We run rehabilitation clinics and need a gait treadmill system: patients relearn walking on it while a therapist measures and guides their steps. We operate the machines ourselves and pay for every repair and every lost day.

1. Patients up to 200 kg and 2.0 m tall. Belt speed from a slow walk to 40 km/h for sports patients. Incline 0 to 25 %, reached within a minute with the patient aboard.
2. Walking area at least 1.5 m by 0.55 m; step up to it 270 mm at most.
3. Record where and how hard each foot presses, over at least 1.2 m by 0.45 m, in steps no coarser than 10 mm.
4. Show step targets on the belt, in register at any incline, and a virtual walk ahead of the patient.
5. Catch a falling patient before the knees land, which is after sinking about 440 mm. Therapists leave 100 to 200 mm of slack. A pull of 80 to 100 N must stop the belt. Proof load 4800 N, level and at full incline, with no lasting bend.
6. Hand support on both sides for 1000 N down and 500 N sideways (EN 957-6).
7. Ceilings are 2.6 m high and carry nothing. Floor space is 3.6 m by 1.5 m. Therapists must reach the patient's legs from both sides. Mass 600 kg at most.
8. Supply: 400 V three-phase, 16 A socket. Dry rooms, IP20. Patients must be isolated from the mains as for medical equipment. A power cut must not throw anyone.
9. Our technicians renew belts, fall-arrest gear and electrical units on site with hand tools.
10. 100 machines a year, priced in the middle of the medical market. The maker is a steel fabrication shop. It has no budget for casting or injection moulds, and its lathe takes only short work.

# The design

**What moves with the belt**

The incline decides the layout. At 25 % the frame leans 14 degrees about its rear feet, and the belt under the patient, 872 mm ahead of them, rises 872 × sin 14 = 211 mm. A fall gantry standing on the floor would gain 211 mm of slack, and a projector on the floor would lose its register. The ceiling carries nothing. So the fall stop and the projector ride on the frame. The screen needs no register and stands on its own floor stand, away from the shaking.

A gantry with posts beside the patient would block the therapist. I put two bows at the front end instead. They curve back over the patient to a crossbar and leave both sides of the belt open below the hand rails.

**Lifting from under a low deck**

The step height leaves little depth. Two S235 box beams, 140 × 60 × 4 and 2400 long, stand 92 over the floor, and 6 mm aluminium footboards bring the top to 238. If 200 kg land at 2.5 g midway between feet and wheels, all on one beam, that is 4905 × 2290 / 4 = 2.8 kN m, or about 58 MPa at a screw hole. The cross members go underneath the beams, because the belt's return run needs the space between them.

At full incline the frame has risen 554 mm at the point that lay over the lift wheels. A vertical jack with that stroke would stand taller than the hood. I use a swing frame with two wheels, pushed down by a Tr 28 × 5 screw. It needs about 287 mm of the screw's 295. At 0 % the frame rests on steel blocks and the screw is idle.

The screw is rated 15 kN and travels at least 1.07 m per radian of incline, so it gives 16 kN m about the feet. I estimate 7.3 kN for the empty machine, or 7.8 kN m. The remaining 8.2 kN m carry a 4.9 kN landing up to 1.67 m ahead of the feet. Only the last 150 mm of deck lie beyond that.

**Moving 200 kg on a sliding belt**

The belt slides on an oiled sheet over a 24 mm plywood deck. The controller works the friction out from the motor's torque and the patient's weight, and calls for oil at 0.17. By then 200 kg need 334 N. A 4.3 kW motor gives 14.2 N m. Driving the roller directly, at the belt's 52.5 mm radius, it would pull only 270 N. A ribbed belt with pulleys of 140 and 70 gives 26.7 N m at the roller and 509 N. Above about 29 km/h power is the limit: 4300 × 0.96 / 11.1 = 372 N at 40 km/h.

On the slope the patient drives the belt with 1962 × sin 14 = 475 N. The motor's 16 N m brake holds 16 × 1.96 / 0.0525 = 597 N. The surplus energy goes into a 600 W resistor. A flywheel on the motor pulley evens out the slow walk.

The rollers are 100 mm steel tubes, tapered outside their middle 400 so that the belt centres itself. They are too long for the lathe, so the hub seats are ground, and then the crown, with the tube held by its seats. The short hubs are turned.

**Reading the feet**

Load cells under the deck would give a total force and its centre, but not two separate footprints. I set a capacitive mat into the deck: 160 rows and 64 columns of 8.47 mm, so 1355 × 542, made of two printed foils with a foam layer between them. The row and readout boards hang under the deck behind an aluminium cover, and one USB lead runs to the front panel.

**Catching the fall**

The rope runs from the harness through the eye of a plunger at the crossbar, along the right bow, and into a clutch. Two springs hold the plunger up with 68 N. After 2 mm they give 81 N and the switch opens; with friction I expect 90 N on the rope. After 6 mm a steel disc lands on the housing, so the fall bypasses the switch.

With a fixed rope the pull would grow with weight and slack. I set the clutch to slip at 3600 N on the carabiner. Rope and arch together give 25 N/mm, so they stretch 144 mm and store 259 J. From 100 mm of slack, 200 kg bring 1962 × 0.244 = 479 J by then. The remaining 220 J slip 134 mm at a net 1638 N, and the patient sinks 378 mm in all.

Each bow takes half the pull. At full incline the moment at its strut clamp is 3.0 kN m. A 60 × 3 tube would see 414 MPa there, over the yield of S355. A 60 × 8 tube sees 200. Solid bar would be 1.4 times as strong but would add 66 kg, more than my mass margin of 55. The flat struts to the hand rails are needed: without them one M10 screw at the bow's foot would take over 30 kN, more than 500 MPa on its thread.

The rails are 60 × 3 tube in S355. If the upper rail stood alone, 1000 N at its end would give 1.2 kN m at the root, or 164 MPa.

**Making a hundred a year**

Most pieces are sawn, laser-cut, folded, welded and powder coated, so they are plain sections and sheets with bends that a brake can reach. Rails and bows are rolled to one radius each. The hood is ABS, vacuum-formed over one male tool, with 3 degrees of draft and a wall of about 2.8. The terminal case is printed in PETG. Motor, screw actuator, inverter, transformers, clutch, harness, projector and screen are bought.

**Power, leads and stops**

A 7.5 kVA isolating transformer stands between the mains and the treadmill's drives and controls. Projector, screen and laptop have their own cords, which run from a medical isolating transformer of 1000 VA on the floor behind the screen. Without it the mat, which the laptop feeds by USB, would tie the patient to the mains. The emergency button and the fall switch act through a safety relay, without the processor. In a power cut a buffer holds the 24 V rail for 10 s. The inverter lives on the belt's momentum and slows it at 1.5 m/s²: 11.1 / 1.5 = 7.4 s from 40 km/h. That holds for patients up to about 70 kg: drive, rollers and belt act like some 70 kg at the belt, and 200 kg slow them on the level at 0.15 × 1962 / 70 = 4.2 m/s². The leads that leave the frame lie in loops on the floor, because the mains gland climbs to about 770 mm.

**Assembly and service**

The frame is welded and coated, then most of the electrical units go in. Deck and rollers slide into the endless belt on a bench and are lowered in together. Lift, footboards and hood follow, then rails, projector bracket and arch. The rope's plain tail is threaded last and knotted, so it can be renewed without a splice. A new belt means lifting out the whole set, about 90 kg. The hood comes off only after the projector bracket above it. That comes with an endless belt and a stiff bracket; whether the lost time is bearable must be asked of the buyer.

**Check against the brief**

- Weight and speed: on the level, 200 kg need up to 0.17 × 1962 = 334 N of the 372 N at 40 km/h, which leaves 38 N for the drag of belt and rollers, still to be measured. If oil fell due only at a friction of 0.2, the limit would be 190 kg. On 25 %, missed for heavy runners: 200 kg drive the belt with 475 − 0.15 × 1904 = 189 N, which fills the 600 W resistor at 3.2 m/s, or about 11 km/h, before the drive's own losses. The resistor must take at least 189 × 11.1 = 2.1 kW, whose heat needs a way out.
- Height of patient: 2088 mm are free under the plunger, so a standing 2.0 m patient clears it by 88. Shoes of some 30 and a walker's bob of some 25 leave 88 − 30 − 25 = 33: met for walking. An arch 50 mm lower would leave 38 in all, which shoes and bob use up. Whether 88 mm over the head are enough for a runner has to be tried.
- Incline: met to the nearest percent, 24.9 % in about 35 s. At full incline the wheels stand 2.05 m ahead of the feet, so a landing that brings the moment about the feet to 16 kN m puts 16 / 2.05 / 2 = 3.9 kN on each wheel. A landing on one side puts nearly all its share on one wheel, up to (7.8 / 2 + 8.2) / 2.05 = 5.9 kN, twice what a wheel for 300 kg may carry. So the wheels are steel-cored rollers for 700 kg, or 6.9 kN. They are 70 wide and turn on 20 mm shoulder screws, which see 5900 × 35 / 785 = 263 MPa, where screws of 16 would see 513. As the shoulder levers on the arm, it pulls the M16 thread with 5.9 × 35 / 10 = 21 kN, or about 130 MPa.
- Walking area: met, 1725 × 650 over the deck. Step: met, 239 with the grip strips.
- Foot pressure: area and cell size met, 1355 × 542 in steps of 8.47; accuracy to be tested.
- Step targets: the register is met by the mounting; size and brightness of the picture are to be tested. At full incline the patient looks down at the screen, which stays on the floor. The projector's top, then at 1.67 m, hides the lower part of the picture: the virtual walk is missed there, and the screen must stand higher.
- Fall: 378 of 440 mm from 100 mm of slack, but not shown: the clutch is set to 2 kN, which rope friction raises to 3600 N. Under 3.1 kN 200 kg sink too far, so the slip must be measured at the carabiner. From 200 mm, 200 kg sink about 600, so it is missed for patients over about 140 kg, who may have only 100. The clutch must slip at a higher pull, on a stiffer rope and arch; pull and stiffness have to be worked out together, with the pull kept under the proof load of 4800 N and the jerk on a light patient tested. At full incline the plunger hangs 2088 × tan 14 = 521 mm further back over the belt, 257 from the deck's end, so the crossbar's place must be worked out anew.
- Trip force: 90 N expected, to be tested.
- Proof load: 267 MPa in the bows at full incline, under the yield of 355; to be proved on each arch, with the load on the plunger's eye, since the clutch slips at 3600 N. With the rope a further 20 degrees back, a 3600 N fall gives 228 MPa in the bows, and with the rope 20 degrees to the side an estimated 236 in the struts, a factor of only 1.5 to the yield. The usual 2.5, which counts to the tensile strength of 470, isn't reached either, as 470 / 236 = 2.0. The struts' figure is for ones of 303 mm; at the 323 they have, it may be up to 7 % higher. Bows and struts need larger sections, which at the clutch's new pull see no more than 470 / 2.5 = 188 MPa, and crossbar, rails and joints must be worked out for the same pull; a stronger steel would make the arch no stiffer.
- Hand rails: met, at 164 MPa down and 500 × 1.46 / 7.3 = 100 MPa sideways, under the yield of 355.
- Room: met. The top reaches 2.58 m at full incline, which leaves 20 mm under the ceiling, so each room's floor and ceiling must be measured first. The floor space is about 3.2 × 1.25 m with the cord loops. The patient's legs can be reached from both sides, behind the rails' ends.
- Mass: budget 476 kg, my tally nearer 545; under the limit, but by 9 % on an estimate, so not shown until weighed. The larger arch, resistor and flywheel must stay within the 600 − 545 = 55 kg left.
- Supply: about 8.4 A steady and 9.9 A while lifting, on a 10 A breaker. Met for the treadmill at the socket's 16 A, with little to spare on the breaker; the transformer of projector, screen and laptop needs a 230 V socket besides, which the brief doesn't offer: missed, unless the buyer grants one. Isolation: drawn for these three and the mat too, but open until the 7.5 kVA transformer is specified to IEC 60601-1 and the leakage currents are measured. The three take 300 + 70 + 45 = 415 W, or 690 VA at a power factor of 0.6, of their transformer's 1000 VA. IP20: missed, as the tray's opening of 56 × 105 round the 45 mm push tube needs a gaiter. Power cut: missed on the level for patients over about 70 kg; a larger flywheel or an energy store at the inverter must hold the 1.5 m/s². Both are then to be tested.
- Service: hand tools are enough to change every belt, fall-arrest part and electrical unit, the glued display and mat together with their case and deck, but the belt set of 90 kg and the motor with its flywheel, 33 + 8 + 5.5 = 47 kg, need a hoist or several people, so it is missed for the running belt and the motor. The crossbar must take a hand hoist that lifts the belt set clear of the beams, and the set must then slide out to the rear, as the hand rails bar its way up. The motor stands 2220 − 960 = 1260 mm ahead of the crossbar, so it needs a hoist of its own. The transformer of 52 kg would need one too, so it comes apart into three rings of 52 / 3 = 17 kg. Every job under the hood starts with the projector bracket.
- Making: met for moulds, as no casting or injection mould is needed. Rollers and axles, up to 928 mm long, need grinding; the maker must be asked whether it can do that or has to buy it in.
- Price: not costed; the parts list must be priced before release.

The model that follows doesn't have these changes yet. Please hold its release until the fall arrest with its arch, the braking resistor, the power cut, the isolation, the 230 V supply, the screen's height, the tray's opening and the lifting of belt set and motor are put right.

design.py (build123d, millimetres) builds the pieces and their assembly, and ends with product, the parts list, where each made piece names the folder of its shop programs. Its other words: bodies: what moves as one, the first standing still; joins: how the copies of a body hold; joints: a tree, each at 0 in the pose drawn; stops: copies that meet at the end of a range; loops: pins that close a linkage; couples: gears, screws, belts and cables; followers: pushed along until they touch; springs: their two ends; cables: drawn only; order: each copy with the way it comes from, and how far; show: about six seconds of the product at work; along: threaded on before the wire is fixed; beside: lies by the product; carries: the load of its use; yearly: how many are made in a year; spec: the ratings, loads, sizes and flows of such a product; drives: what moves each axis; tools: tool points with their payload; unit: two parts of one bought reducer or screw. Part 1 of 5:

FILE: design.py
"""Gait treadmill with pressure plate, step projector, screen and fall-stop arch. x across, y forward from the beams' rear end, z up."""

import math
from functools import cache

from build123d import *


# ---- frame
WIDTH, LENGTH = 1050, 2400
BEAM_W, BEAM_H, BEAM_WALL = 60, 140, 4
BEAM_LOW = 92
BEAM_TOP = BEAM_LOW + BEAM_H
BEAM_X = (WIDTH - BEAM_W) / 2
INNER = BEAM_X - BEAM_W / 2
PLATE = 12  # lugs, towers and lift arms
PLAY, WELD_PLAY = 0.2, 0.5  # between cut faces, and between two weldments
EDGE_BREAK = 0.4  # the chamfer on the large plates' cut edges, where a hand or a bare foot meets them
MEMBER_W, MEMBER_H, MEMBER_WALL, LIGHT_WALL = 50, 20, 3, 2
# the cross members lie under the beams, 28 below the belt's return run, which sags 6.4 at 2300 N, and 11 at 40 km/h with a fifth less tension
CROSS_MEMBER_Z, SEAT_L = BEAM_LOW - MEMBER_H / 2, 70
REAR_MEMBER_Y, REAR_MEMBER_Z = 79, 106  # it guards the idler: 4 under the belt, and so far in that no wedge opens to the rear
FRONT_W, FRONT_H, FRONT_WALL = 60, 80, 8  # hot-finished section: the lift actuator's towers bear on its top wall
FRONT_Y, FRONT_TOP = LENGTH - FRONT_W, BEAM_LOW + FRONT_H
TRAY_Y, TRAY_Z, TRAY_T = 1992, 96, 8
BAY_Z = TRAY_Z + TRAY_T
FOOT_Y, FOOT_D, FOOT_BALL_Z, FOOT_BALL_D, FOOT_THREAD = 50, 90, 20, 20, 16
BOSS_D, BOSS_L, BOSS_RIM = 26, 22, 3
RIVET_HOLE, RIVET_L = {6: 9, 8: 11}, {6: 12, 8: 14}  # blind rivet nuts, for threads in thin walls
ACCESS_D = 40

# ---- footboards and rear guards
BOARD_T = 6
BOARD_TOP = BEAM_TOP + BOARD_T
BOARD_IN, BOARD_END, BOARD_NOSE = 330, 1807, 1826
BEAM_SCREWS = [(500, 325), (482, 617), (500, 912), (482, 1207), (500, 1504), (482, 1788)]
END_SCREWS = [(493, 35), (493, 183)]
ARM_YS, ARM_SCREW_X = (220, 832, 1180, 1603, 1788), 376
MID_ARM_YS = (424, 628, 1006, 1392)  # the board lies on these without a screw: 200 kg that land between two arms at 2.5 g bend it by less than 2
ARM_W, ARM_H, ARM_TIP = 16, 30, 364
HOLDER_SCREW = (403, 154)
STRIP_Y, STRIP_L, STRIP_T = 48, 1720, 1
WIDE_STRIP_X, WIDE_STRIP_W, NARROW_STRIP_X, NARROW_STRIP_W = 433, 72, 355, 22
GUARD_IN, GUARD_OUT, GUARD_Y, GUARD_LOW, GUARD_TOP, GUARD_T = 333, 405, 2, 88, 226, 2
GUARD_GAP, WASHER_T = 3, 0.8  # round the belt, and under the guard's screws
GUARD_SCREW_X, GUARD_SCREW_ZS = 390, (163, 189)
HOLDER_T = 4

# ---- rollers and belts
BELT_W, BELT_T, BELT_TOP = 650, 5, BEAM_TOP - 2  # an edge that wanders passes under the footboard
ROLLER_D, ROLLER_WALL = 100, 5
ROLLER_Z = BELT_TOP - BELT_T - ROLLER_D / 2
IDLER_Y, DRIVE_Y = 70, 1930
CROWN, CROWN_HALF, HUB_SEAT_D = 0.4, 200, 90.6  # the tubes taper outside their middle, which centres the belt
IDLER_HALF, DRIVE_HALF = 365, 388  # half the tubes' lengths
HUB_L, HUB_RIM_D, HUB_RIM, HUB_BORE, HUB_NOSE_D, HUB_NOSE, HUB_PRESS = 30, 96, 3, 52, 70, 8, 0.08
# self-aligning bearing 2206: the belt's 2300 N a side bend the idler's axle by 0.5 degrees, at 80 MPa
AXLE_D, BEARING_D, BEARING_W, BEARING_RACE, BEARING_PRESS = 30, 62, 20, 40, 0.025
JOURNAL_D, JOURNAL_LEAD = 29.95, 0.4  # the inner rings stand still, and slide on
CLIP_GROOVE_D, CLIP_GROOVE_W, CIRCLIP_T, END_PLAY = 29.2, 1.6, 1.5, 0.3  # snap ring SW 30, whose shallow groove spares the axle
IDLER_CLIP_X = IDLER_HALF + HUB_RIM + END_PLAY
DRIVE_CLIP_XS = (-DRIVE_HALF - HUB_RIM - HUB_NOSE - END_PLAY, DRIVE_HALF + HUB_RIM + END_PLAY)
SHIM_T = 1  # at each end of the drive axle, chosen to suit the welded frame
CHANNEL_H, CHANNEL_W, CHANNEL_WALL, CHANNEL_L, CHANNEL_OPEN = 70, 35, 5, 160, 88
THRUST_Y, THRUST_HOLE, TENSION_X = 16, 13, 445
# the idler can be set from y 92 back to 60, where the blocks land on the thrust plates and the axle has 190 MPa
BLOCK_W, BLOCK_L, BLOCK_H, BLOCK_BEVEL = 26, 64, 58, 4
CHANNEL_Z = ROLLER_Z + (CHANNEL_H - BLOCK_H) / 2 - CHANNEL_WALL  # the blocks ride on the lower flanges
BIG_PULLEY_D, SMALL_PULLEY_D, PULLEY_W, PULLEY_PCD = 140, 70, 34, 80
RIBS, RIB_PITCH, RIB_DEPTH, RIB_ROOT, RIB_BACK = 8, 3.56, 3, 0.7, 3  # section PK
PULLEY_X = -DRIVE_HALF - HUB_RIM  # the pulleys' inner faces
FLYWHEEL_D, FLYWHEEL_W, FLYWHEEL_GAP = 180, 26, 4
MAGNET_R, MAGNET_HOLE = 60, 6.1
PAN_YS, PAN_ARM_Y, PAN_EAR_X, PAN_EAR_H, PAN_SCREWS = (1718, 2018), 1850, 340, 94, [(x, 2008) for x in (-420, -150, 110, 420)]
PAN_LIP = 12  # leaves 14 under the belt, which sags 3 there: too little for a hand
SENSOR_X, SENSOR_T, SENSOR_SCREWS = -372, 3, [(-352, 2024), (-352, 2046)]

# ---- brake motor IEC 100L B3: feet 160 x 140 with holes of 12, shaft 28 x 60, key 8 x 7
MOTOR_X, MOTOR_Y, MOTOR_H = PULLEY_X + FLYWHEEL_GAP + FLYWHEEL_W, 2220, 100
MOTOR_Z = BAY_Z + MOTOR_H
MOTOR_L, MOTOR_D, MOTOR_FOOT_T, MOTOR_FOOT_HALF = 430, 194, 15, 100
MOTOR_SLACK, MOTOR_TAKE_UP = 10, 18  # its slots, rearward and forward
MOTOR_FEET = [(x, y) for x in (63, 203) for y in (-80, 80)]
SHAFT_D, SHAFT_L, KEY_W, KEY_H, KEY_L, KEY_SUNK = 28, 60, 8, 7, 50, 4
JACK_X, JACK_Y, JACK_Z, JACK_L = MOTOR_X + 63, 2096, BAY_Z + 10, 50

# ---- deck and pressure plate
DECK_W, DECK_Y0, DECK_Y1, DECK_T, SLIDE_T = 716, 145, 1870, 24, 1
DECK_Z = BELT_TOP - BELT_T - SLIDE_T - DECK_T
BEARER, BEARER_L, BEARER_YS = 40, 890, [310 + 460 * k for k in range(4)]
DECK_SCREW_X, BUFFER_X, BUFFER_D, HEAD_HOLE = 338, 420, 40, 15
BUFFER_H = DECK_Z - BEARER - BEAM_LOW - MEMBER_H
ROWS, COLUMNS, CELL = 160, 64, 8.47
MAT_W, MAT_L, MAT_Y, FOIL_T, FOAM_T, ROW_MARGIN = 614, 1428, 1075, 0.3, 2, 12  # 36 round the cells, for the tracks to the tails
COLUMN_WAYS, ROW_WAYS, TAIL_PITCH = 18, 22, 1  # a tail's outer two contacts go to its foil's shield
TAIL_X, TAIL_TIP, TAIL_R, TAIL_SLOT_X, TAIL_SLOT_W = 311, 296.7, 3, 305, 18  # the tails turn down through slots in the deck, and in to their sockets
# so folded, the row tails' print faces its boards, whose sockets have bottom contacts; the column tails' print faces away from the readout board, whose sockets have top contacts
READOUT_X, READOUT_Y, READOUT_W, READOUT_L = 250, 1590, 100, 150
ROW_X, ROW_YS, ROW_W, ROW_L = -273, (540, 900, 1100, 1460), 54, 100
COVER_HALF, COVER_T, COVER_DROP, COVER_SCREW_X = 322, 0.8, 13, 200
DECK_CLIP_X, USB_OUT_Y = 342, 1470
PCB_T, PCB_EDGE, SPACER_H = 1.6, 5, 10

# ---- incline: 0 to 25 %
INCLINE = 14
PIVOT, WHEEL, ROD_PIN, TRUNNION = (1750, 55), (2340, 40), (2045, 52), (2185, 430)
PIN_D, BUSH_D, BUSH_L, BUSH_RIM, BUSH_PRESS = 16, 20, 15, 2, 0.045
PIN_L, PIVOT_SHIM = 20, 2  # two shims at each bush, shared between its ends to suit the weldments: 2.5 either way
BUSH_GAP = PIVOT_SHIM + WELD_PLAY
LIFT_ARM_X = INNER - PLATE - BUSH_GAP - BUSH_RIM - PLATE / 2
LIFT_HALF = LIFT_ARM_X - PLATE / 2
LIFT_BEAM, LIFT_BEAM_Y, LIFT_TIE_D, LIFT_TIE_Y = 60, 2115, 35, 1815
WHEEL_W, WHEEL_PIN_D, REST_Y, REST_Z = 70, 20, 2361, 66
ACTUATOR_X, CASE_HALF, FORK, NOTCH_HALF, NOTCH_YS = 175, 44, 46, 28, (2005, 2110)
TOWER_X = CASE_HALF + BUSH_GAP + BUSH_RIM + PLATE / 2
TOWER_HEEL, TOWER_TOE = 2240, 2367  # the towers are welded all round with a fillet of 6, which clears the front panel's flange
ACTUATOR_L = math.dist(ROD_PIN, TRUNNION)
ACTUATOR_TILT = math.degrees(math.atan2(TRUNNION[0] - ROD_PIN[0], TRUNNION[1] - ROD_PIN[1]))
SCREW_D, SCREW_LEAD, STROKE = 28, 5, 295

# ---- hood: outlines of (y, z, corner radius)
HOOD_Z, HOOD_WALL, HOOD_DRAFT, HOOD_HALF, CHEEK_IN, CHEEK_FALL = BOARD_TOP + 1, 2.8, 3, 460, 320, 0.16
HOOD_MIDDLE = [(1908, 200, 0), (1913, 278, 25), (2012, 458, 120), (2220, 508, 500), (2392, 506, 40), (2408, 200, 0)]
HOOD_CHEEK = [(1820, 200, 0), (1826, 288, 25), (2012, 482, 330), (2240, 526, 400), (2400, 522, 45), (2417, 200, 0)]
TAB_YS, HOOD_SCREW_Z = (1985, 2124), 252
HOOD_LAP, LAP_HALF = 15, 452  # the hood's front comes down outside the front panel, and sheds what is spilt ahead of it
HOOD_VENTS = [(x, z) for x in range(-200, 201, 20) for z in (350, 380, 410, 440)]  # none over the main switch

# ---- hand rails
TUBE_D, RAIL_WALL = 60, 3
UPPER_FOOT_Y, UPPER_LEAN, HEEL_L, UPPER_LEAD, UPPER_R, UPPER_END, UPPER_TAIL = 2303, 19, 40, 40, 1135, 92, 55
LOWER_FOOT_Y, LOWER_LEAD, LOWER_R, LOWER_TAIL = 1843, 60, 545, 58
PILLAR_W, LONG_PILLAR_Y, SHORT_PILLAR_Y = 40, 1640, 1475
SPIGOT_D, SPIGOT_BEVEL, SPIGOT_HOLE, SPIGOT_BORE, SPIGOT_FLOOR = 49.5, 4, 50, 39, 16
RAIL_FOOT_SCREWS = [(500, 1954), (500, 2228), (478, 2228)]
RING_ANGLE, RING_D, RING_W, RING_SCREW, RING_FACET, RING_STEP, RING_LEDGE, SLIT = 80, 88, 40, 37, 45, 11, 31.5, 1
BOW_D, BOW_WALL, BOW_RISE, BOW_LEAD, BOW_PLUG_RIM = 30, 2.5, 54, 55, 3
TERMINAL_U, TERMINAL_V, TERMINAL_W, TERMINAL_H, TERMINAL_DEPTH, TERMINAL_T = 230, 270, 240, 130, 52, 4
TERMINAL_WALL = 4
TERMINAL_SCREWS = [(u, v) for u in (-110, 110) for v in (-55, 55)]
BUTTON_U, DISPLAY_U = -78, 34  # the button is 152 from the centre line

# ---- arch
# The cleat is set to let the low-stretch rope (25 N/mm with arch and harness) slip at 3600 N on the carabiner, about 2 kN at the cleat: no fall pulls harder, whatever the slack.
# From 100 of slack, 200 kg sink 370 to 400 (135 of it slip) and 150 kg 300; from 200, 100 kg sink 380. The knees would land at 440.
# MPa at 3600 N, in S355:   level   full incline   with the rope 20 degrees back   or to the side
#   bows                     168        202                   229                      204
#   struts                   145        172                   194                      236
# The struts' figures are for ones 20 shorter than drawn, and may be up to 7 % higher.
# Were the cleat to jam, the same 200 kg would pull 5600 N at full incline: 316 in the bows and 270 in the struts, which spring back.
ARCH_WALL, ARCH_FOOT_T, ARCH_LOW, ARCH_KNEE, ARCH_R, ARCH_TURN, ARCH_TAIL = 8, 8, 105, 250, 2250, 64, 125
ARCH_Y = LENGTH + ARCH_FOOT_T + TUBE_D / 2
ARCH_BOLT_Y, ARCH_BOLT_ZS, TONGUE_L, TONGUE_H = 2380, (140, 200), 70, 120
ARCH_CLAMP_ANGLE, RAIL_CLAMP_ANGLE = 19, 48
JAW_W, JAW_H, JAW_T, JAW_R, JAW_BORE, JAW_SCREW, JAW_THREAD = 100, 41, 25, 5, TUBE_D + PLAY, 38, 20
STRUT_W, STRUT_H = 35, 12  # flat, so that it follows the bow's bending, and wide against a pull to the side
BAR, BAR_L, BAR_Y, BAR_Z = 40, 1040, 960, 2368
SLEEVE_D = 14  # through the crossbar, round the fall stop's bolts
BAR_PLATE_L, BAR_PLATE_W, BAR_PLATE_T, BAR_PLATE_SCREW = 130, 30, 3, 55
STUB_WALL, STUB_SPIGOT_D, STUB_SPIGOT_L, STUB_SCREWS, STUB_PLATE_T = 12, 49.5, 115, (45, 95), 4
SOCKET_D, SOCKET_L = 50, 118  # the bows' ends are bored for the stubs
GUIDE_ANGLE, CLEAT_ANGLE, CLEAT_SCREW, EARTH_BACK, EARTH_X = 61, 35, 52, 20, 500
PAD_W, PAD_L, PAD_T, CLEAT_BASE, CLEAT_ROPE = 30, 130, 16, 6, 22
GUIDE_ROD, GUIDE_R, GUIDE_RISE, GUIDE_SUNK = 10, 15, 8, 12
GUIDE_SPLAY = math.degrees(math.asin(GUIDE_R / (TUBE_D / 2 + GUIDE_RISE)))  # both legs point at the tube's axis, and so meet its skin square
GUIDE_LEG = GUIDE_R / math.tan(math.radians(GUIDE_SPLAY)) - TUBE_D / 2
BOW_TIES, RAIL_TIES = (5, 11, 28, 38), (58, 74)  # angles of the cable ties

# ---- fall stop
STOP_W, STOP_DEPTH, STOP_H, STOP_Z = 70, 35, 58, 2350
STOP_Y = BAR_Y - BAR / 2 - STOP_DEPTH / 2
STOP_BOLT_X, STOP_BOLT_Z, STOP_TRAVEL = 22, 2374, 6
SPRING_X, SPRING_D, SPRING_WIRE, SPRING_POCKET, SPRING_PRELOAD = 21, 16, 1.5, 23, 10
LINER_D, LINER_L = 18, 15  # a PTFE-lined bush at each end of the housing
HEAD_D, HEAD_L, EYE_T, EYE_DROP, ROPE_HOLE, ROPE_ROUND = 30, 32, 16, 14, 11.5, 6  # the rope bears on a round of R 6, as in a carabiner
HOUSING_SCREW = (18, 8)
DISC_D, DISC_T = 84, 8
DISC_Z = STOP_Z + STOP_H + STOP_TRAVEL
SWITCH_SCREW_Y, SWITCH_SCREW_Z, SWITCH_W, SWITCH_PIN_X = 9, 10, 22, 4.5
ROPE_D, ROPE_END_Z, ROPE_TAIL = 10, 1895, 600
KNOT_D, KNOT_L, KNOT_END = 30, 50, 100  # the stopper knot, and the plain rope under it
ROPE_X = -(EYE_T + ROPE_D) / 2

# ---- projector and its bracket
POST_D, POST_L, POST_X, POST_YS, BRACKET_T, CROSS_T = 20, 300, 477, (1932, 2352), 8, 12
COLUMN_W, COLUMN_DEPTH, COLUMN_L, COLUMN_Y = 90, 45, 500, 2352
COLUMN_Z = BOARD_TOP + POST_L + BRACKET_T + CROSS_T
ANGLE_L, ANGLE_T, ANGLE_SCREW = 30, 5, 20  # two angle brackets at the column's foot
PROJECTOR_W, PROJECTOR_H, PROJECTOR_DEPTH, PROJECTOR_Y, PROJECTOR_Z = 378, 420, 112, 2140, 958
YOKE_HALF, YOKE_T, YOKE_H, YOKE_Z, YOKE_PIN_Y, YOKE_PIN = 149, 4, 250, 870, 2292, 100
PROJECTOR_SCREWS = [(x, z) for x in (-75, 75) for z in (-75, 75)]
COLUMN_SCREWS = [(x, z) for x in (-COLUMN_W / 4, COLUMN_W / 4) for z in (-90, 90)]

# ---- screen on its stand
SCREEN_W, SCREEN_H, SCREEN_DEPTH, SCREEN_Y, SCREEN_Z = 960, 555, 60, 2655, 1505
VESA = [(x, z) for x in (-100, 100) for z in (-100, 100)]  # VESA 200 x 200
STAND_Y, STAND_POST_X, STAND_POST_W, STAND_TUBE, STAND_TOP, HANGER_T = 2810, 115, 50, 40, 1650, 3
SKID_X, SKID_Y, SKID_L, GLIDE_H, GLIDE_Y = 250, 2780, 600, 25, 260  # the stand tips at 14 degrees
SHELF_W, SHELF_DEPTH, SHELF_Z, SHELF_T, SHELF_SCREW_ZS = 380, 350, 690, 4, (25, 55)
ISOLATOR_W, ISOLATOR_H, ISOLATOR_SOCKETS = 200, 130, [(-60, -50), (60, -50), (60, 50)]  # for screen, laptop and projector

# ---- electrics: the transformer and two fans on the tray, the rest on a bulkhead that shuts the bay off from the belt
WALL_Y, WALL_T, WALL_TOP, WALL_XS, WALL_FLANGES = 1996, 2.5, 380, (-330, 436), (30, 112)
WALL_FACE = WALL_Y + WALL_T
UNITS = {"Transformer": (180, 160, 90, 8), "Inverter": (90, 200, 130, 5), "Mains filter": (45, 90, 80, 4), "Power supply": (65, 90, 110, 4),  # width, length, height, screw
         "Safety relay": (45, 90, 100, 4), "Lift contactors": (45, 90, 75, 4), "Line contactor": (45, 90, 86, 4), "Phase relay": (22.5, 90, 80, 4)}
UNIT_XS, UNIT_Z = {"Safety relay": -95, "Power supply": -35, "Lift contactors": 25, "Line contactor": 85, "Phase relay": 130, "Mains filter": 225}, 270
TRANSFORMER_AT, INVERTER_AT = (343, 2231), (2056, 262)
EAR_T = 4
FANS, FAN_W, FAN_H, FAN_BORE, FAN_PITCH = [(65, 2068), (370, 2068)], 92, 38, 86, 82.5  # by the motor's intake, and under the inverter's fins
RESISTOR_X, RESISTOR_Y, RESISTOR_L = -250, 2357, 350  # on the front member, which cools it, behind the panel's vents
CONTROL_X, CONTROL_W, CONTROL_L = -222, 190, 110
CONTROL_PLUGS = {"supply": (86, 32), "safety out": (86, 14), "line": (86, -7), "lift": (86, -28), "inverter": (58, -45), "thermostat": (26, -45), "brake": (12, -45),
                 "counter": (-22, -45), "speed": (-50, -45), "safety in": (62, 45), "terminal": (27, 45), "stop": (-16, 45), "serial": (-40, 45)}
READOUT_PLUGS = {"usb": (-38, -46), "rows": (-28, 60), **{f"columns {k}": (44.2, -42 + 28 * k) for k in range(4)}}
ROW_PLUGS = {"in": (-5, 43), "out": (-5, -43), "rows 0": (22, -17), "rows 1": (22, 17)}
EARTH_STUDS, PANEL_EARTH_X, LUG_L = [(443, 2290), (456, 2262)], 350, 18
CLIP_REACH, TOWER_CLIP, USB_Z = 13, (2175, 345), 142
PANEL_T, PANEL_Z, PANEL_SCREW_Y, PANEL_SCREW_XS = 2, 206, 2385, (-440, -120, 175, 330)
MAINS_X, MAIN_SWITCH_X, MAIN_SWITCH_SCREW = 400, 270, 20
GLAND_XS = {"stop": 50, "terminal": 20, "serial": -10}  # for leads whose bare ends go into screw plugs
USB_SOCKET_X, USB_SOCKET_L, USB_SOCKET_RIM, USB_MOUTH = 440, 32, 4, 9

SIDES = (-1, 1)
UP, DOWN, FORE, AFT, RIGHT, LEFT = (0, 0, 1), (0, 0, -1), (0, 1, 0), (0, -1, 0), (1, 0, 0), (-1, 0, 0)
ON, UNDER = (Align.CENTER, Align.CENTER, Align.MIN), (Align.CENTER, Align.CENTER, Align.MAX)
CLEAR = {3: 3.4, 4: 4.5, 5: 5.5, 6: 6.6, 8: 9, 10: 11, 12: 13.5}


def polar(centre, radius, angle):
    return centre[0] + radius * math.cos(math.radians(angle)), centre[1] + radius * math.sin(math.radians(angle))


def slant(angle):
    """The direction in the side view at that angle over forward."""
    return (0, *polar((0, 0), 1, angle))


def facing(point, way):
    """A place whose z points along way: a screw's head looks that way."""
    return Plane(origin=point, z_dir=way).location


def corners(width, length, edge):
    return [(i * (width / 2 - edge), j * (length / 2 - edge)) for i in SIDES for j in SIDES]


def unit_place(name):
    if name == "Transformer":
        return Pos(*TRANSFORMER_AT, BAY_Z)
    if name == "Inverter":
        return Plane((WALL_XS[1] - WALL_T, *INVERTER_AT), x_dir=FORE, z_dir=LEFT).location
    return on_wall(UNIT_XS[name])


def on_wall(x, out=0):
    return Plane((x, WALL_FACE + out, UNIT_Z), x_dir=RIGHT, z_dir=FORE).location


def unit_screws(name):
    width, length, _, screw = UNITS[name]
    return [(i, j * (length / 2 + screw + 3)) for i in ((-width / 2 + 15, width / 2 - 15) if width > 80 else (0,)) for j in SIDES]


def spot(place, *point):
    return tuple((place * Pos(*point)).position)


FAN_SCREWS = corners(FAN_PITCH, FAN_PITCH, 0)
COVER_SCREWS = [(s * COVER_SCREW_X, y) for y in BEARER_YS for s in SIDES]
CONTROL_HOLES = corners(CONTROL_W, CONTROL_L, PCB_EDGE) + [(0, s * (CONTROL_L / 2 - PCB_EDGE)) for s in SIDES]
READOUT_HOLES, ROW_HOLES = corners(READOUT_W, READOUT_L, PCB_EDGE), corners(ROW_W, ROW_L, PCB_EDGE)
HEEL_TOP = polar((UPPER_FOOT_Y, BOARD_TOP), HEEL_L, 90 + UPPER_LEAN)
UPPER_CENTRE = polar(polar(HEEL_TOP, UPPER_LEAD, 90 + UPPER_LEAN), -UPPER_R, UPPER_LEAN)
LOWER_CENTRE = (LOWER_FOOT_Y - LOWER_R, BOARD_TOP + LOWER_LEAD)
ARCH_CENTRE = (ARCH_Y - ARCH_R, ARCH_KNEE)
ARCH_JOINT = polar(polar(ARCH_CENTRE, ARCH_R, ARCH_TURN), ARCH_TAIL, 90 + ARCH_TURN)
STUB_L = (ARCH_JOINT[0] - BAR_Y - BAR / 2 - STUB_PLATE_T) / math.sin(math.radians(ARCH_TURN))
STRUT_ENDS = polar(UPPER_CENTRE, UPPER_R + JAW_H, RAIL_CLAMP_ANGLE), polar(ARCH_CENTRE, ARCH_R - JAW_H, ARCH_CLAMP_ANGLE)
STRUT_L = math.dist(*STRUT_ENDS)
STRUT_SLOPE = math.degrees(math.atan2(STRUT_ENDS[1][1] - STRUT_ENDS[0][1], STRUT_ENDS[1][0] - STRUT_ENDS[0][0]))
BOW_START = polar((-BEAM_X, 0), RING_FACET + BOW_PLUG_RIM, BOW_RISE)
BOW_R = -polar(BOW_START, BOW_LEAD, BOW_RISE)[0] / math.sin(math.radians(BOW_RISE))
HOOD_SCREW_X = HOOD_HALF - (HOOD_SCREW_Z - HOOD_Z) * math.tan(math.radians(HOOD_DRAFT))


# ---- features that many pieces share

def holes(d, depth, way, points):
    """Holes that enter at these points, on a face that looks along way."""
    with Locations(*[facing(p, way) for p in points]):
        Cylinder(d / 2, depth, align=UNDER, mode=Mode.SUBTRACT)


def pointed_holes(d, depth, way, points):
    """Holes that end in the drill's point."""
    holes(d, depth, way, points)
    with Locations(*[facing(p, way) * Pos(0, 0, -depth) for p in points]):
        Cone(0, d / 2, 0.3 * d, align=UNDER, mode=Mode.SUBTRACT)


def sunk_holes(screw, depth, way, points):
    """Clearance holes with the countersink of ISO 10642."""
    holes(CLEAR[screw], depth, way, points)
    with Locations(*[facing(p, way) for p in points]):
        Cone(CLEAR[screw] / 2, 1.12 * screw, 1.12 * screw - CLEAR[screw] / 2, align=UNDER, mode=Mode.SUBTRACT)


def box_section(width, height, wall):
    with BuildSketch() as section:
        RectangleRounded(width, height, wall + 2)
        RectangleRounded(width - 2 * wall, height - 2 * wall, 2, mode=Mode.SUBTRACT)
    return section.sketch


def tube_section(d, wall):
    with BuildSketch() as section:
        Circle(d / 2)
        Circle(d / 2 - wall, mode=Mode.SUBTRACT)
    return section.sketch


def outline(points, radius=0):
    """A face through (u, v) or (u, v, corner radius); radius holds for the corners that name none."""
    with BuildSketch() as shape:
        area = sum(a[0] * b[1] - a[1] * b[0] for a, b in zip(points, [*points[1:], points[0]]))
        Polygon(*[p[:2] for p in (points if area > 0 else points[::-1])], align=None)
        for p in points:
            if r := (p[2] if len(p) > 2 else radius):
                fillet(shape.vertices().sort_by_distance((p[0], p[1], 0))[0], r)
    return shape.sketch


def folded(points, t, r=None):
    """The section of a sheet, bent square at an inner radius of its thickness, or r; points run along its outer face, turning left."""
    r = r or t
    ways = [(Vector(*b) - Vector(*a)).normalized() for a, b in zip(points, points[1:])]
    normals = [Vector(-w.Y, w.X) for w in ways]
    shifts = [normals[0], *(a + b for a, b in zip(normals, normals[1:])), normals[-1]]
    bent = [0 < k < len(points) - 1 for k in range(len(points))]
    outer = [(*p, (r + t) * b) for p, b in zip(points, bent)]
    inner = [(p[0] + t * s.X, p[1] + t * s.Y, r * b) for p, s, b in zip(points, shifts, bent)]
    return outline(outer + inner[::-1])


def turned(points):
    """The section (radius, z) of a turned piece, ready to revolve about z."""
    return Plane.XZ * outline(points)


def rolled_tube(d, wall, lead, radius, angle, tail):
    """A tube that starts at the origin along z, and curves toward -y."""
    with BuildPart() as tube:
        with BuildLine(Plane.YZ):
            Line((0, 0), (0, lead))
            JernArc((0, lead), (0, 1), radius, angle)
            end = polar((-radius, lead), radius, angle)
            Line(end, polar(end, tail, 90 + angle))
        sweep(tube_section(d, wall))
    return tube.part


def handed(side, piece):
    """The right-hand piece, or its mirror image."""
    with BuildPart() as copy:
        add(piece)
        if side < 0:
            mirror(about=Plane.YZ, mode=Mode.REPLACE)
    return copy.part


# ---- frame

def side_beam():
    with BuildPart() as beam:
        extrude(Plane.XZ * box_section(BEAM_W, BEAM_H, BEAM_WALL), -LENGTH)
        top, middle, wall = BEAM_H / 2, BEAM_LOW + BEAM_H / 2, 2 * BEAM_WALL
        holes(RIVET_HOLE[6], wall, UP, [(x - BEAM_X, y, top) for x, y in BEAM_SCREWS + RAIL_FOOT_SCREWS])
        holes(RIVET_HOLE[8], wall, UP, [(x - BEAM_X, y, top) for x, y in END_SCREWS])
        holes(SPIGOT_HOLE, wall, UP, [(0, y, top) for y in (LOWER_FOOT_Y, UPPER_FOOT_Y)])
        holes(CLEAR[12], wall, DOWN, [(0, y, -top) for y in (LOWER_FOOT_Y, UPPER_FOOT_Y)])
        holes(BOSS_D + 0.25, wall, DOWN, [(0, FOOT_Y, -top)])
        holes(ACCESS_D, wall, RIGHT, [(BEAM_W / 2, DRIVE_Y, ROLLER_Z - middle)])
        holes(CLEAR[12], wall, LEFT, [(-BEAM_W / 2, DRIVE_Y, ROLLER_Z - middle)])
        holes(CLEAR[10], wall, RIGHT, [(BEAM_W / 2, ARCH_BOLT_Y, z - middle) for z in ARCH_BOLT_ZS])
    return beam.part


def make_left_beam():
    return handed(-1, side_beam())


def make_right_beam():
    return handed(1, side_beam())


def make_rear_member():
    with BuildPart() as member:
        extrude(Plane.YZ * box_section(MEMBER_W, MEMBER_H, MEMBER_WALL), INNER, both=True)
    return member.part


def make_cross_member():  # ties the beams from below, and carries two buffer seats; the buffers' screws go up through it
    with BuildPart() as member:
        extrude(Plane.YZ * box_section(MEMBER_W, MEMBER_H, LIGHT_WALL), BEAM_X, both=True)
        holes(HEAD_HOLE, MEMBER_H, DOWN, [(s * BUFFER_X, 0, -MEMBER_H / 2) for s in SIDES])
    return member.part


def make_buffer_seat():  # lies on a cross member beside the belt, and runs from the beam's face at x = 0 toward -x
    with BuildPart() as seat:
        extrude(Plane.YZ * box_section(MEMBER_W, MEMBER_H, MEMBER_WALL), -SEAT_L)
        holes(CLEAR[8], MEMBER_WALL, UP, [(BUFFER_X - INNER, 0, MEMBER_H / 2)])
        holes(HEAD_HOLE, MEMBER_WALL, DOWN, [(BUFFER_X - INNER, 0, -MEMBER_H / 2)])
    return seat.part


def make_front_member():
    with BuildPart() as member:
        extrude(Plane.YZ * box_section(FRONT_W, FRONT_H, FRONT_WALL), INNER, both=True)
        holes(6, FRONT_WALL, UP, [(x, PANEL_SCREW_Y - FRONT_Y - FRONT_W / 2, FRONT_H / 2) for x in PANEL_SCREW_XS])
        holes(4, FRONT_WALL, UP, [(RESISTOR_X + s * RESISTOR_L / 2, RESISTOR_Y - FRONT_Y - FRONT_W / 2, FRONT_H / 2) for s in SIDES])
    return member.part


def make_tray():  # floor of the motor bay, with an opening for the push tube
    with BuildPart() as tray:
        with BuildSketch():
            add(outline([(-INNER, TRAY_Y), (INNER, TRAY_Y), (INNER, FRONT_Y), (-INNER, FRONT_Y)]))
            with Locations((ACTUATOR_X, NOTCH_YS[0])):
                RectangleRounded(2 * NOTCH_HALF, NOTCH_YS[1] - NOTCH_YS[0], 15, align=(Align.CENTER, Align.MIN), mode=Mode.SUBTRACT)
            with Locations(*[(MOTOR_X + x, MOTOR_Y + y + (MOTOR_TAKE_UP - MOTOR_SLACK) / 2) for x, y in MOTOR_FEET]):
                SlotCenterToCenter(MOTOR_SLACK + MOTOR_TAKE_UP, CLEAR[10], rotation=90, mode=Mode.SUBTRACT)
        extrude(amount=TRAY_T)
        holes(8, TRAY_T, UP, [(TRANSFORMER_AT[0] + i, TRANSFORMER_AT[1] + j, TRAY_T) for i, j in unit_screws("Transformer")])
        holes(4, TRAY_T, UP, [(*p, TRAY_T) for p in SENSOR_SCREWS])
        holes(6, TRAY_T, UP, [(*p, TRAY_T) for p in PAN_SCREWS + EARTH_STUDS])
        holes(FAN_BORE, TRAY_T, UP, [(*p, TRAY_T) for p in FANS])
        holes(4, TRAY_T, UP, [(x + i, y + j, TRAY_T) for x, y in FANS for i, j in FAN_SCREWS])
    return tray.part


def make_bulkhead():  # stands on the tray; its long flange carries the inverter
    (left, right), (short, long) = WALL_XS, WALL_FLANGES
    with BuildPart() as wall:
        extrude(Plane.XY.offset(BAY_Z) * folded([(left, WALL_Y + short), (left, WALL_Y), (right, WALL_Y), (right, WALL_Y + long)], WALL_T), WALL_TOP - BAY_Z)
        for name in ("Inverter", *UNIT_XS):
            holes(UNITS[name][3], WALL_T, FORE if name in UNIT_XS else LEFT, [spot(unit_place(name), *p) for p in unit_screws(name)])
        holes(3, WALL_T, FORE, [spot(on_wall(CONTROL_X), *p) for p in CONTROL_HOLES])
    return wall.part


def make_rest_block():  # at no incline the frame stands on the lift arms by these, over the wheels, and the actuator is idle
    with BuildPart() as block:
        Box(ARM_W, ARM_H, BEAM_LOW - REST_Z, align=ON)
    return block.part


def make_tower():  # carries a trunnion of the lift actuator; the belt motor breathes through its window
    y, z = TRUNNION
    with BuildPart() as tower:
        shape = [(y - 34, z + 30, 28), (y - 34, z - 30, 40), (TOWER_HEEL, BAY_Z), (FRONT_Y, BAY_Z), (FRONT_Y, FRONT_TOP, FRONT_WALL), (TOWER_TOE, FRONT_TOP), (TOWER_TOE, 260, 40), (y + 34, z + 30, 40)]
        window = [(2256, 132), (2316, 132), (2338, 252), (2216, 404), (2212, 290)]
        extrude(Plane.YZ * outline([(p[0] - y, p[1] - z, *p[2:]) for p in shape]), PLATE / 2, both=True)
        extrude(Plane.YZ * outline([(u - y, v - z) for u, v in window], 14), PLATE / 2, both=True, mode=Mode.SUBTRACT)
        holes(BUSH_D, PLATE, RIGHT, [(PLATE / 2, 0, 0)])
        holes(4, PLATE, RIGHT, [(PLATE / 2, TOWER_CLIP[0] + CLIP_REACH - y, TOWER_CLIP[1] - z)])
    return tower.part


def make_pivot_lug():
    with BuildPart() as lug:
        extrude(Plane.YZ * outline([(-26, -24, 20), (26, -24, 20), (26, 110, 6), (-26, 110, 6)]), PLATE / 2, both=True)
        holes(12, PLATE, RIGHT, [(PLATE / 2, 0, 0)])
        holes(4, PLATE, RIGHT, [(PLATE / 2, 0, USB_Z - CLIP_REACH - PIVOT[1])])
    return lug.part


def make_axle_seat():  # the drive axle drops into its slot
    with BuildPart() as seat:
        with BuildSketch(Plane.YZ):
            add(outline([(-32, -40), (32, -40), (32, 22), (-32, 22)], 5))
            with Locations((0, 30 + PLAY / 2)):
                SlotCenterToCenter(60, AXLE_D + PLAY, rotation=90, mode=Mode.SUBTRACT)
        extrude(amount=PLATE / 2, both=True)
    return seat.part


def make_guide_channel():  # its back is on x = 0; the top flange is open in the middle, where the idler's block drops in
    h, w, t = CHANNEL_H / 2, CHANNEL_W, CHANNEL_WALL
    with BuildPart() as channel:
        extrude(Plane.XZ * folded([(w, h), (0, h), (0, -h), (w, -h)], t), CHANNEL_L / 2, both=True)
        with Locations((0, 0, h - 2 * t)):
            Box(2 * w, CHANNEL_OPEN, 2 * t, align=ON, mode=Mode.SUBTRACT)
    return channel.part


def make_thrust_plate():  # its corners clear the channel's bends
    with BuildPart() as plate:
        with BuildSketch(Plane.XZ) as shape:
            Rectangle(CHANNEL_W - CHANNEL_WALL, BLOCK_H)
            chamfer(shape.vertices(), CHANNEL_WALL)
        extrude(amount=-PLATE)
        holes(THRUST_HOLE, PLATE, AFT, [(0, 0, 0)])
    return plate.part


def make_footboard_arm():  # runs from the beam's face at x = 0 toward -x; two more, upside down, carry the belly pan
    with BuildPart() as arm:
        Box(INNER - ARM_TIP, ARM_W, ARM_H, align=(Align.MAX, Align.CENTER, Align.MAX))
        holes(6, 16, UP, [(ARM_SCREW_X - INNER, 0, 0)])
    return arm.part


def make_foot_boss():
    r, bore = BOSS_D / 2, FOOT_THREAD / 2
    with BuildPart() as boss:
        revolve(turned([(bore, -BOSS_RIM), (r + 5, -BOSS_RIM), (r + 5, 0), (r, 0), (r, BOSS_L - 1), (r - 1, BOSS_L), (bore, BOSS_L)]), Axis.Z)
    return boss.part


def make_hood_tab():  # its face leans as the hood's wall does
    lean = math.tan(math.radians(HOOD_DRAFT))
    face = HOOD_HALF - HOOD_WALL / math.cos(math.radians(HOOD_DRAFT)) - INNER
    with BuildPart() as tab:
        shape = [(0, -46), (0, -12), (face + 12 * lean, -12), (face - 28 * lean, 28, 4), (-24, 28, 4), (-24, -46, 10)]
        extrude(Plane.XZ * outline(shape), PLATE / 2, both=True)
        way = Vector(1, 0, lean).normalized()
        holes(5, 30, way, [Vector(HOOD_SCREW_X - INNER, 0, HOOD_SCREW_Z - HOOD_Z)])
    return tab.part


def make_jack_lug():  # its screw pushes the motor forward
    with BuildPart() as lug:
        extrude(Plane.XZ * outline([(-18, 0), (18, 0), (18, 26, 8), (-18, 26, 8)]), PLATE / 2, both=True)
        holes(8, PLATE, FORE, [(0, PLATE / 2, JACK_Z - BAY_Z)])
    return lug.part


def make_front_panel():
    with BuildPart() as panel:
        for top, half in ((HOOD_Z - 2, INNER - 8), (HOOD_Z + HOOD_LAP, LAP_HALF)):
            extrude(Plane.YZ * folded([(-26, 0), (0, 0), (0, top - FRONT_TOP)], PANEL_T), half, both=True)
        z = PANEL_Z - FRONT_TOP
        holes(CLEAR[6], PANEL_T, DOWN, [(x, PANEL_SCREW_Y - LENGTH, 0) for x in PANEL_SCREW_XS])
        holes(CLEAR[6], PANEL_T, FORE, [(PANEL_EARTH_X, 0, z)])
        holes(20.5, PANEL_T, FORE, [(MAINS_X, 0, z)])
        holes(28, PANEL_T, FORE, [(MAIN_SWITCH_X, 0, z)])
        holes(CLEAR[4], PANEL_T, FORE, [(MAIN_SWITCH_X + s * MAIN_SWITCH_SCREW, 0, z) for s in SIDES])
        holes(12.5, PANEL_T, FORE, [(x, 0, z) for x in GLAND_XS.values()])
        holes(22.5, PANEL_T, FORE, [(USB_SOCKET_X, 0, z)])  # IEC 60947-5-1, 22.5
        with BuildSketch(Plane.XZ):
            with Locations((RESISTOR_X, z)), GridLocations(12, 1, 28, 1):
                SlotOverall(36, 6, rotation=90)
        extrude(amount=PANEL_T, mode=Mode.SUBTRACT)
    return panel.part


# ---- footboards and guards

def footboard():
    with BuildPart() as board:
        extrude(outline([(BOARD_IN, 0, 10), (WIDTH / 2, 0, 5), (WIDTH / 2, BOARD_END, 2), (INNER - 1, BOARD_END, 0), (INNER - 1, BOARD_NOSE, 2), (BOARD_IN, BOARD_NOSE, 5)]), BOARD_T)
        sunk_holes(6, BOARD_T, UP, [(*p, BOARD_T) for p in BEAM_SCREWS + [(ARM_SCREW_X, y) for y in ARM_YS]])
        holes(CLEAR[8], BOARD_T, UP, [(*p, BOARD_T) for p in END_SCREWS + [HOLDER_SCREW]])
    return board.part


def make_left_footboard():
    return handed(-1, footboard())


def make_right_footboard():
    return handed(1, footboard())


def wide_strip():
    with BuildPart() as strip:
        with BuildSketch():
            RectangleRounded(WIDE_STRIP_W, STRIP_L, 2)
            with Locations((HOLDER_SCREW[0] - WIDE_STRIP_X - 10, HOLDER_SCREW[1] - STRIP_Y - STRIP_L / 2)):
                SlotCenterToCenter(20, 17, mode=Mode.SUBTRACT)
        extrude(amount=STRIP_T)
    return strip.part


def make_left_wide_strip():
    return handed(-1, wide_strip())


def make_right_wide_strip():
    return handed(1, wide_strip())


def make_narrow_strip():
    with BuildPart() as strip:
        with BuildSketch():
            RectangleRounded(NARROW_STRIP_W, STRIP_L, 2)
        extrude(amount=STRIP_T)
    return strip.part


def guard():
    """Covers the idler's end, and follows the belt's curve; the slit shows where the roller's end runs."""
    skirt, horn, r = 38, 28, ROLLER_D / 2 + BELT_T + GUARD_GAP
    with BuildPart() as sheet:
        extrude(Plane.XY.offset(GUARD_LOW) * folded([(GUARD_IN, skirt), (GUARD_IN, 0), (GUARD_OUT, 0), (GUARD_OUT, skirt)], GUARD_T), GUARD_TOP - GUARD_LOW)
        with BuildSketch(Plane.YZ.offset(GUARD_IN)):
            with Locations((3 * GUARD_T + r, ROLLER_Z)):
                Circle(r)
            with Locations((horn, ROLLER_Z)):
                Rectangle(r, r, align=Align.MIN)
        extrude(amount=GUARD_T, mode=Mode.SUBTRACT)
        extrude(Plane.YZ.offset(GUARD_OUT) * outline([(16, 148, 4), (skirt + 5, 148), (skirt + 5, GUARD_TOP + 5), (16, GUARD_TOP + 5)]), -GUARD_T, mode=Mode.SUBTRACT)
        with BuildSketch(Plane.XZ):
            with Locations((GUARD_IN + 29, 200)):
                SlotOverall(34, 5)
        extrude(amount=-GUARD_T, mode=Mode.SUBTRACT)
        holes(CLEAR[4], GUARD_T, AFT, [(GUARD_SCREW_X, 0, z) for z in GUARD_SCREW_ZS])
    return sheet.part


def make_left_guard():
    return handed(-1, guard())


def make_right_guard():
    return handed(1, guard())


def guard_holder():  # hangs under the footboard and lies against the beam
    tongue, reach = 9, 172
    with BuildPart() as holder:
        extrude(Plane.YZ.offset(GUARD_SCREW_X) * folded([(reach, 0), (0, 0), (0, GUARD_SCREW_ZS[0] - 12 - BEAM_TOP)], HOLDER_T), tongue, both=True)
        extrude(outline([(GUARD_SCREW_X, 95), (INNER - 1, 95, 4), (INNER - 1, reach, 4), (GUARD_SCREW_X, reach)]), -HOLDER_T)
        holes(RIVET_HOLE[8], HOLDER_T, UP, [(HOLDER_SCREW[0], HOLDER_SCREW[1] - GUARD_Y - GUARD_T, 0)])
        holes(4, HOLDER_T, AFT, [(GUARD_SCREW_X, 0, z - BEAM_TOP) for z in GUARD_SCREW_ZS])
    return holder.part


def make_left_holder():
    return handed(-1, guard_holder())


def make_right_holder():
    return handed(1, guard_holder())


# ---- rollers and belt drive, their axes along z

def roller_tube(half):
    r, bore, seat, floor = ROLLER_D / 2, ROLLER_D / 2 - ROLLER_WALL, HUB_SEAT_D / 2, half - HUB_L
    end = [(r, CROWN_HALF), (r - CROWN, half), (seat, half), (seat, floor), (bore, floor)]
    with BuildPart() as tube:
        revolve(turned(end + [(radius, -z) for radius, z in end[::-1]]), Axis.Z)
    return tube.part


def make_idler_tube():
    return roller_tube(IDLER_HALF)


def make_drive_tube():
    return roller_tube(DRIVE_HALF)


def hub_section(nose):
    """The tube's end lies at z = 0, and the bearing is flush with the outer face."""
    plug, top, seat = (HUB_SEAT_D + HUB_PRESS) / 2, HUB_RIM + nose, (BEARING_D - BEARING_PRESS) / 2
    pilot = [(HUB_NOSE_D / 2, HUB_RIM), (HUB_NOSE_D / 2, top - 0.5), (HUB_NOSE_D / 2 - 0.5, top)] if nose else []
    return [(HUB_BORE / 2, HUB_RIM - HUB_L), (plug - 1, HUB_RIM - HUB_L), (plug, HUB_RIM + 1 - HUB_L), (plug, 0), (HUB_RIM_D / 2, 0), (HUB_RIM_D / 2, HUB_RIM), *pilot,
            (seat + 0.5, top), (seat, top - 0.5), (seat, top - BEARING_W), (HUB_BORE / 2, top - BEARING_W)]


def make_roller_hub():
    with BuildPart() as hub:
        revolve(turned(hub_section(0)), Axis.Z)
    return hub.part


PULLEY_SCREWS = [polar((0, 0), PULLEY_PCD / 2, 30 + 60 * k) for k in range(6)]


def make_drive_hub():
    with BuildPart() as hub:
        revolve(turned(hub_section(HUB_NOSE)), Axis.Z)
        holes(5, 14, UP, [(*p, HUB_RIM) for p in PULLEY_SCREWS])
    return hub.part


def journal(half, clip):
    """One end of an axle as (radius, z), from behind the bearing outward."""
    r, groove, seat, out = JOURNAL_D / 2, CLIP_GROOVE_D / 2, abs(clip), math.copysign(1, clip)
    points = [(r, seat - BEARING_W - 2), (r, seat), (groove, seat), (groove, seat + CLIP_GROOVE_W), (r, seat + CLIP_GROOVE_W), (r, half - JOURNAL_LEAD), (r - JOURNAL_LEAD, half)]
    return [(radius, out * z) for radius, z in points]


def axle(half, clips):
    low, high = (journal(half, clip) for clip in clips)
    with BuildPart() as bar:
        revolve(turned([(0, -half), *low[::-1], (AXLE_D / 2, low[0][1]), (AXLE_D / 2, high[0][1]), *high, (0, half)]), Axis.Z)
    return bar.part

IDLER_AXLE_HALF = TENSION_X + 13


def make_idler_axle():  # the tension screws run in its cross threads
    with BuildPart() as bar:
        add(axle(IDLER_AXLE_HALF, (-IDLER_CLIP_X, IDLER_CLIP_X)))
        holes(10, AXLE_D, AFT, [(0, -AXLE_D / 2, s * TENSION_X) for s in SIDES])
    return bar.part


def make_drive_axle():
    with BuildPart() as bar:
        add(axle(INNER - SHIM_T, DRIVE_CLIP_XS))
        for s in SIDES:
            holes(12, 34, (0, 0, s), [(0, 0, s * (INNER - SHIM_T))])
    return bar.part


def make_tension_block():  # slides in the guide channel; its bevel clears the channel's bends, and leads it in
    with BuildPart() as block:
        extrude(Plane.YZ * outline([(i * BLOCK_L / 2, j * BLOCK_H / 2) for i, j in ((-1, -1), (1, -1), (1, 1), (-1, 1))], 6), BLOCK_W / 2, both=True)
        chamfer(block.faces().sort_by(Axis.X)[-1].edges(), BLOCK_BEVEL)
        holes(AXLE_D + PLAY, BLOCK_W, RIGHT, [(BLOCK_W / 2, 0, 0)])
        holes(CLEAR[10], BLOCK_L, FORE, [(0, BLOCK_L / 2, 0)])
    return block.part


RIB_ZS = [PULLEY_W / 2 + (k - (RIBS - 1) / 2) * RIB_PITCH for k in range(RIBS)]
RIB_MOUTH = RIB_ROOT / 2 + RIB_DEPTH * math.tan(math.radians(20))


def rib_grooves(d):
    """The 40 degree grooves of ISO 9982, section PK."""
    r = d / 2
    return [p for z in RIB_ZS for p in ((r, z - RIB_MOUTH), (r - RIB_DEPTH, z - RIB_ROOT / 2), (r - RIB_DEPTH, z + RIB_ROOT / 2), (r, z + RIB_MOUTH))]


PULLEY_WEB, PULLEY_RECESS_D = 12, 110


def make_roller_pulley():
    r, bore = BIG_PULLEY_D / 2, HUB_NOSE_D / 2 + 0.05
    with BuildPart() as pulley:
        revolve(turned([(bore + 0.5, 0), (r, 0), *rib_grooves(BIG_PULLEY_D), (r, PULLEY_W), (PULLEY_RECESS_D / 2, PULLEY_W), (PULLEY_RECESS_D / 2, PULLEY_WEB), (bore, PULLEY_WEB), (bore, 0.5)]), Axis.Z)
        holes(CLEAR[5], PULLEY_WEB, DOWN, [(*p, 0) for p in PULLEY_SCREWS])
        holes(MAGNET_HOLE, 3, DOWN, [(0, MAGNET_R, 0)])
    return pulley.part


FLYWHEEL_BORE = SHAFT_D + 0.02
KEYWAY_TOP = SHAFT_D / 2 + KEY_H - KEY_SUNK + 0.3


def make_flywheel():  # with the motor's pulley in one piece
    r, big, bore, back = SMALL_PULLEY_D / 2, FLYWHEEL_D / 2, FLYWHEEL_BORE / 2, -FLYWHEEL_GAP - FLYWHEEL_W
    with BuildPart() as wheel:
        revolve(turned([(bore + 1, back), (big - 1, back), (big, back + 1), (big, -FLYWHEEL_GAP - 1), (big - 1, -FLYWHEEL_GAP), (r, -FLYWHEEL_GAP), *rib_grooves(SMALL_PULLEY_D),
                        (r, PULLEY_W), (bore, PULLEY_W), (bore, back + 1)]), Axis.Z)
        with Locations((KEYWAY_TOP / 2, 0, back)):
            Box(KEYWAY_TOP, KEY_W, PULLEY_W - back, align=ON, mode=Mode.SUBTRACT)
    return wheel.part


def make_end_washer():
    with BuildPart() as washer:
        Cylinder(22, BOARD_T, align=ON)
        holes(CLEAR[10], BOARD_T, DOWN, [(0, 0, 0)])
    return washer.part


PAN_HOLES = PAN_SCREWS + [(s * ARM_SCREW_X, PAN_ARM_Y) for s in SIDES]


def make_belly_pan():  # keeps a hand under the raised frame 200 away from the drive roller's nip and the ribbed belt
    (rear, front), t, ear, narrow, wide = PAN_YS, GUARD_T, 97, INNER - PLATE - 2, INNER - 3
    side = [(narrow, rear + 8, 4), (narrow, PIVOT[0] + 30, 2), (wide, PIVOT[0] + 30, 4), (wide, front, 4)]
    notch = [(ACTUATOR_X + NOTCH_HALF, front, 4), (ACTUATOR_X + NOTCH_HALF, NOTCH_YS[0] - 3, 10), (ACTUATOR_X - NOTCH_HALF, NOTCH_YS[0] - 3, 10), (ACTUATOR_X - NOTCH_HALF, front, 4)]
    with BuildPart() as pan:
        extrude(outline(side + notch + [(-x, y, r) for x, y, r in side[::-1]]), t)
        extrude(Plane.YZ * folded([(rear, PAN_EAR_H), (rear, 0), (rear + 20, 0)], t), PAN_EAR_X + ear, both=True)
        with Locations((0, rear, PAN_LIP)):
            Box(2 * PAN_EAR_X, 2 * t, PAN_EAR_H, align=ON, mode=Mode.SUBTRACT)
        holes(CLEAR[6], t, DOWN, [(*p, 0) for p in PAN_HOLES])
    return pan.part


def make_sensor_bracket():  # its upright stands on x = 0
    y, z, t = DRIVE_Y + MAGNET_R + 2, ROLLER_Z - BAY_Z, SENSOR_T
    with BuildPart() as bracket:
        extrude(Plane.XZ.offset(-2012) * folded([(0, z + 10), (0, 0), (32, 0)], t), -46)
        extrude(Plane.YZ * outline([(y - 9, z - 10, 6), (2020, z - 10), (2020, z + 10), (y - 9, z + 10, 6)]), t)
        holes(8.5, t, LEFT, [(0, y, z)])
        holes(CLEAR[4], t, DOWN, [(x - SENSOR_X, j, 0) for x, j in SENSOR_SCREWS])
    return bracket.part


# ---- deck and pressure plate

MAT_T = 2 * FOIL_T + FOAM_T
DECK_SCREWS = [(s * DECK_SCREW_X, y) for s in SIDES for y in BEARER_YS]
READOUT_SCREWS = [(READOUT_X + i, READOUT_Y + j) for i, j in READOUT_HOLES] + [(ROW_X + i, y + j) for y in ROW_YS for i, j in ROW_HOLES]
COLUMN_TAILS = [READOUT_Y - READOUT_PLUGS[f"columns {k}"][1] for k in range(4)]
ROW_TAILS = [y + ROW_PLUGS[f"rows {k}"][1] for y in ROW_YS[::-1] for k in (1, 0)]
TAIL_SLOTS = [(TAIL_SLOT_X, READOUT_Y, 122), *[(-TAIL_SLOT_X, y, 76) for y in ROW_YS]]
DECK_TOP = DECK_Z + DECK_T
TAIL_Z = DECK_Z - SPACER_H - PCB_T - 1.1  # where a tail lies in its socket
COLUMN_FOIL_Z, ROW_FOIL_Z = DECK_TOP - MAT_T, DECK_TOP - FOIL_T
COVER_Z = DECK_Z - BEARER - COVER_DROP - COVER_T
DECK_CLIP = Plane((DECK_CLIP_X, USB_OUT_Y - CLIP_REACH, DECK_Z), x_dir=RIGHT, z_dir=DOWN).location


def mat_recess():
    with BuildSketch() as recess:
        with Locations((0, MAT_Y)):
            RectangleRounded(MAT_W + 2, MAT_L + 2, 11)
    return recess.sketch
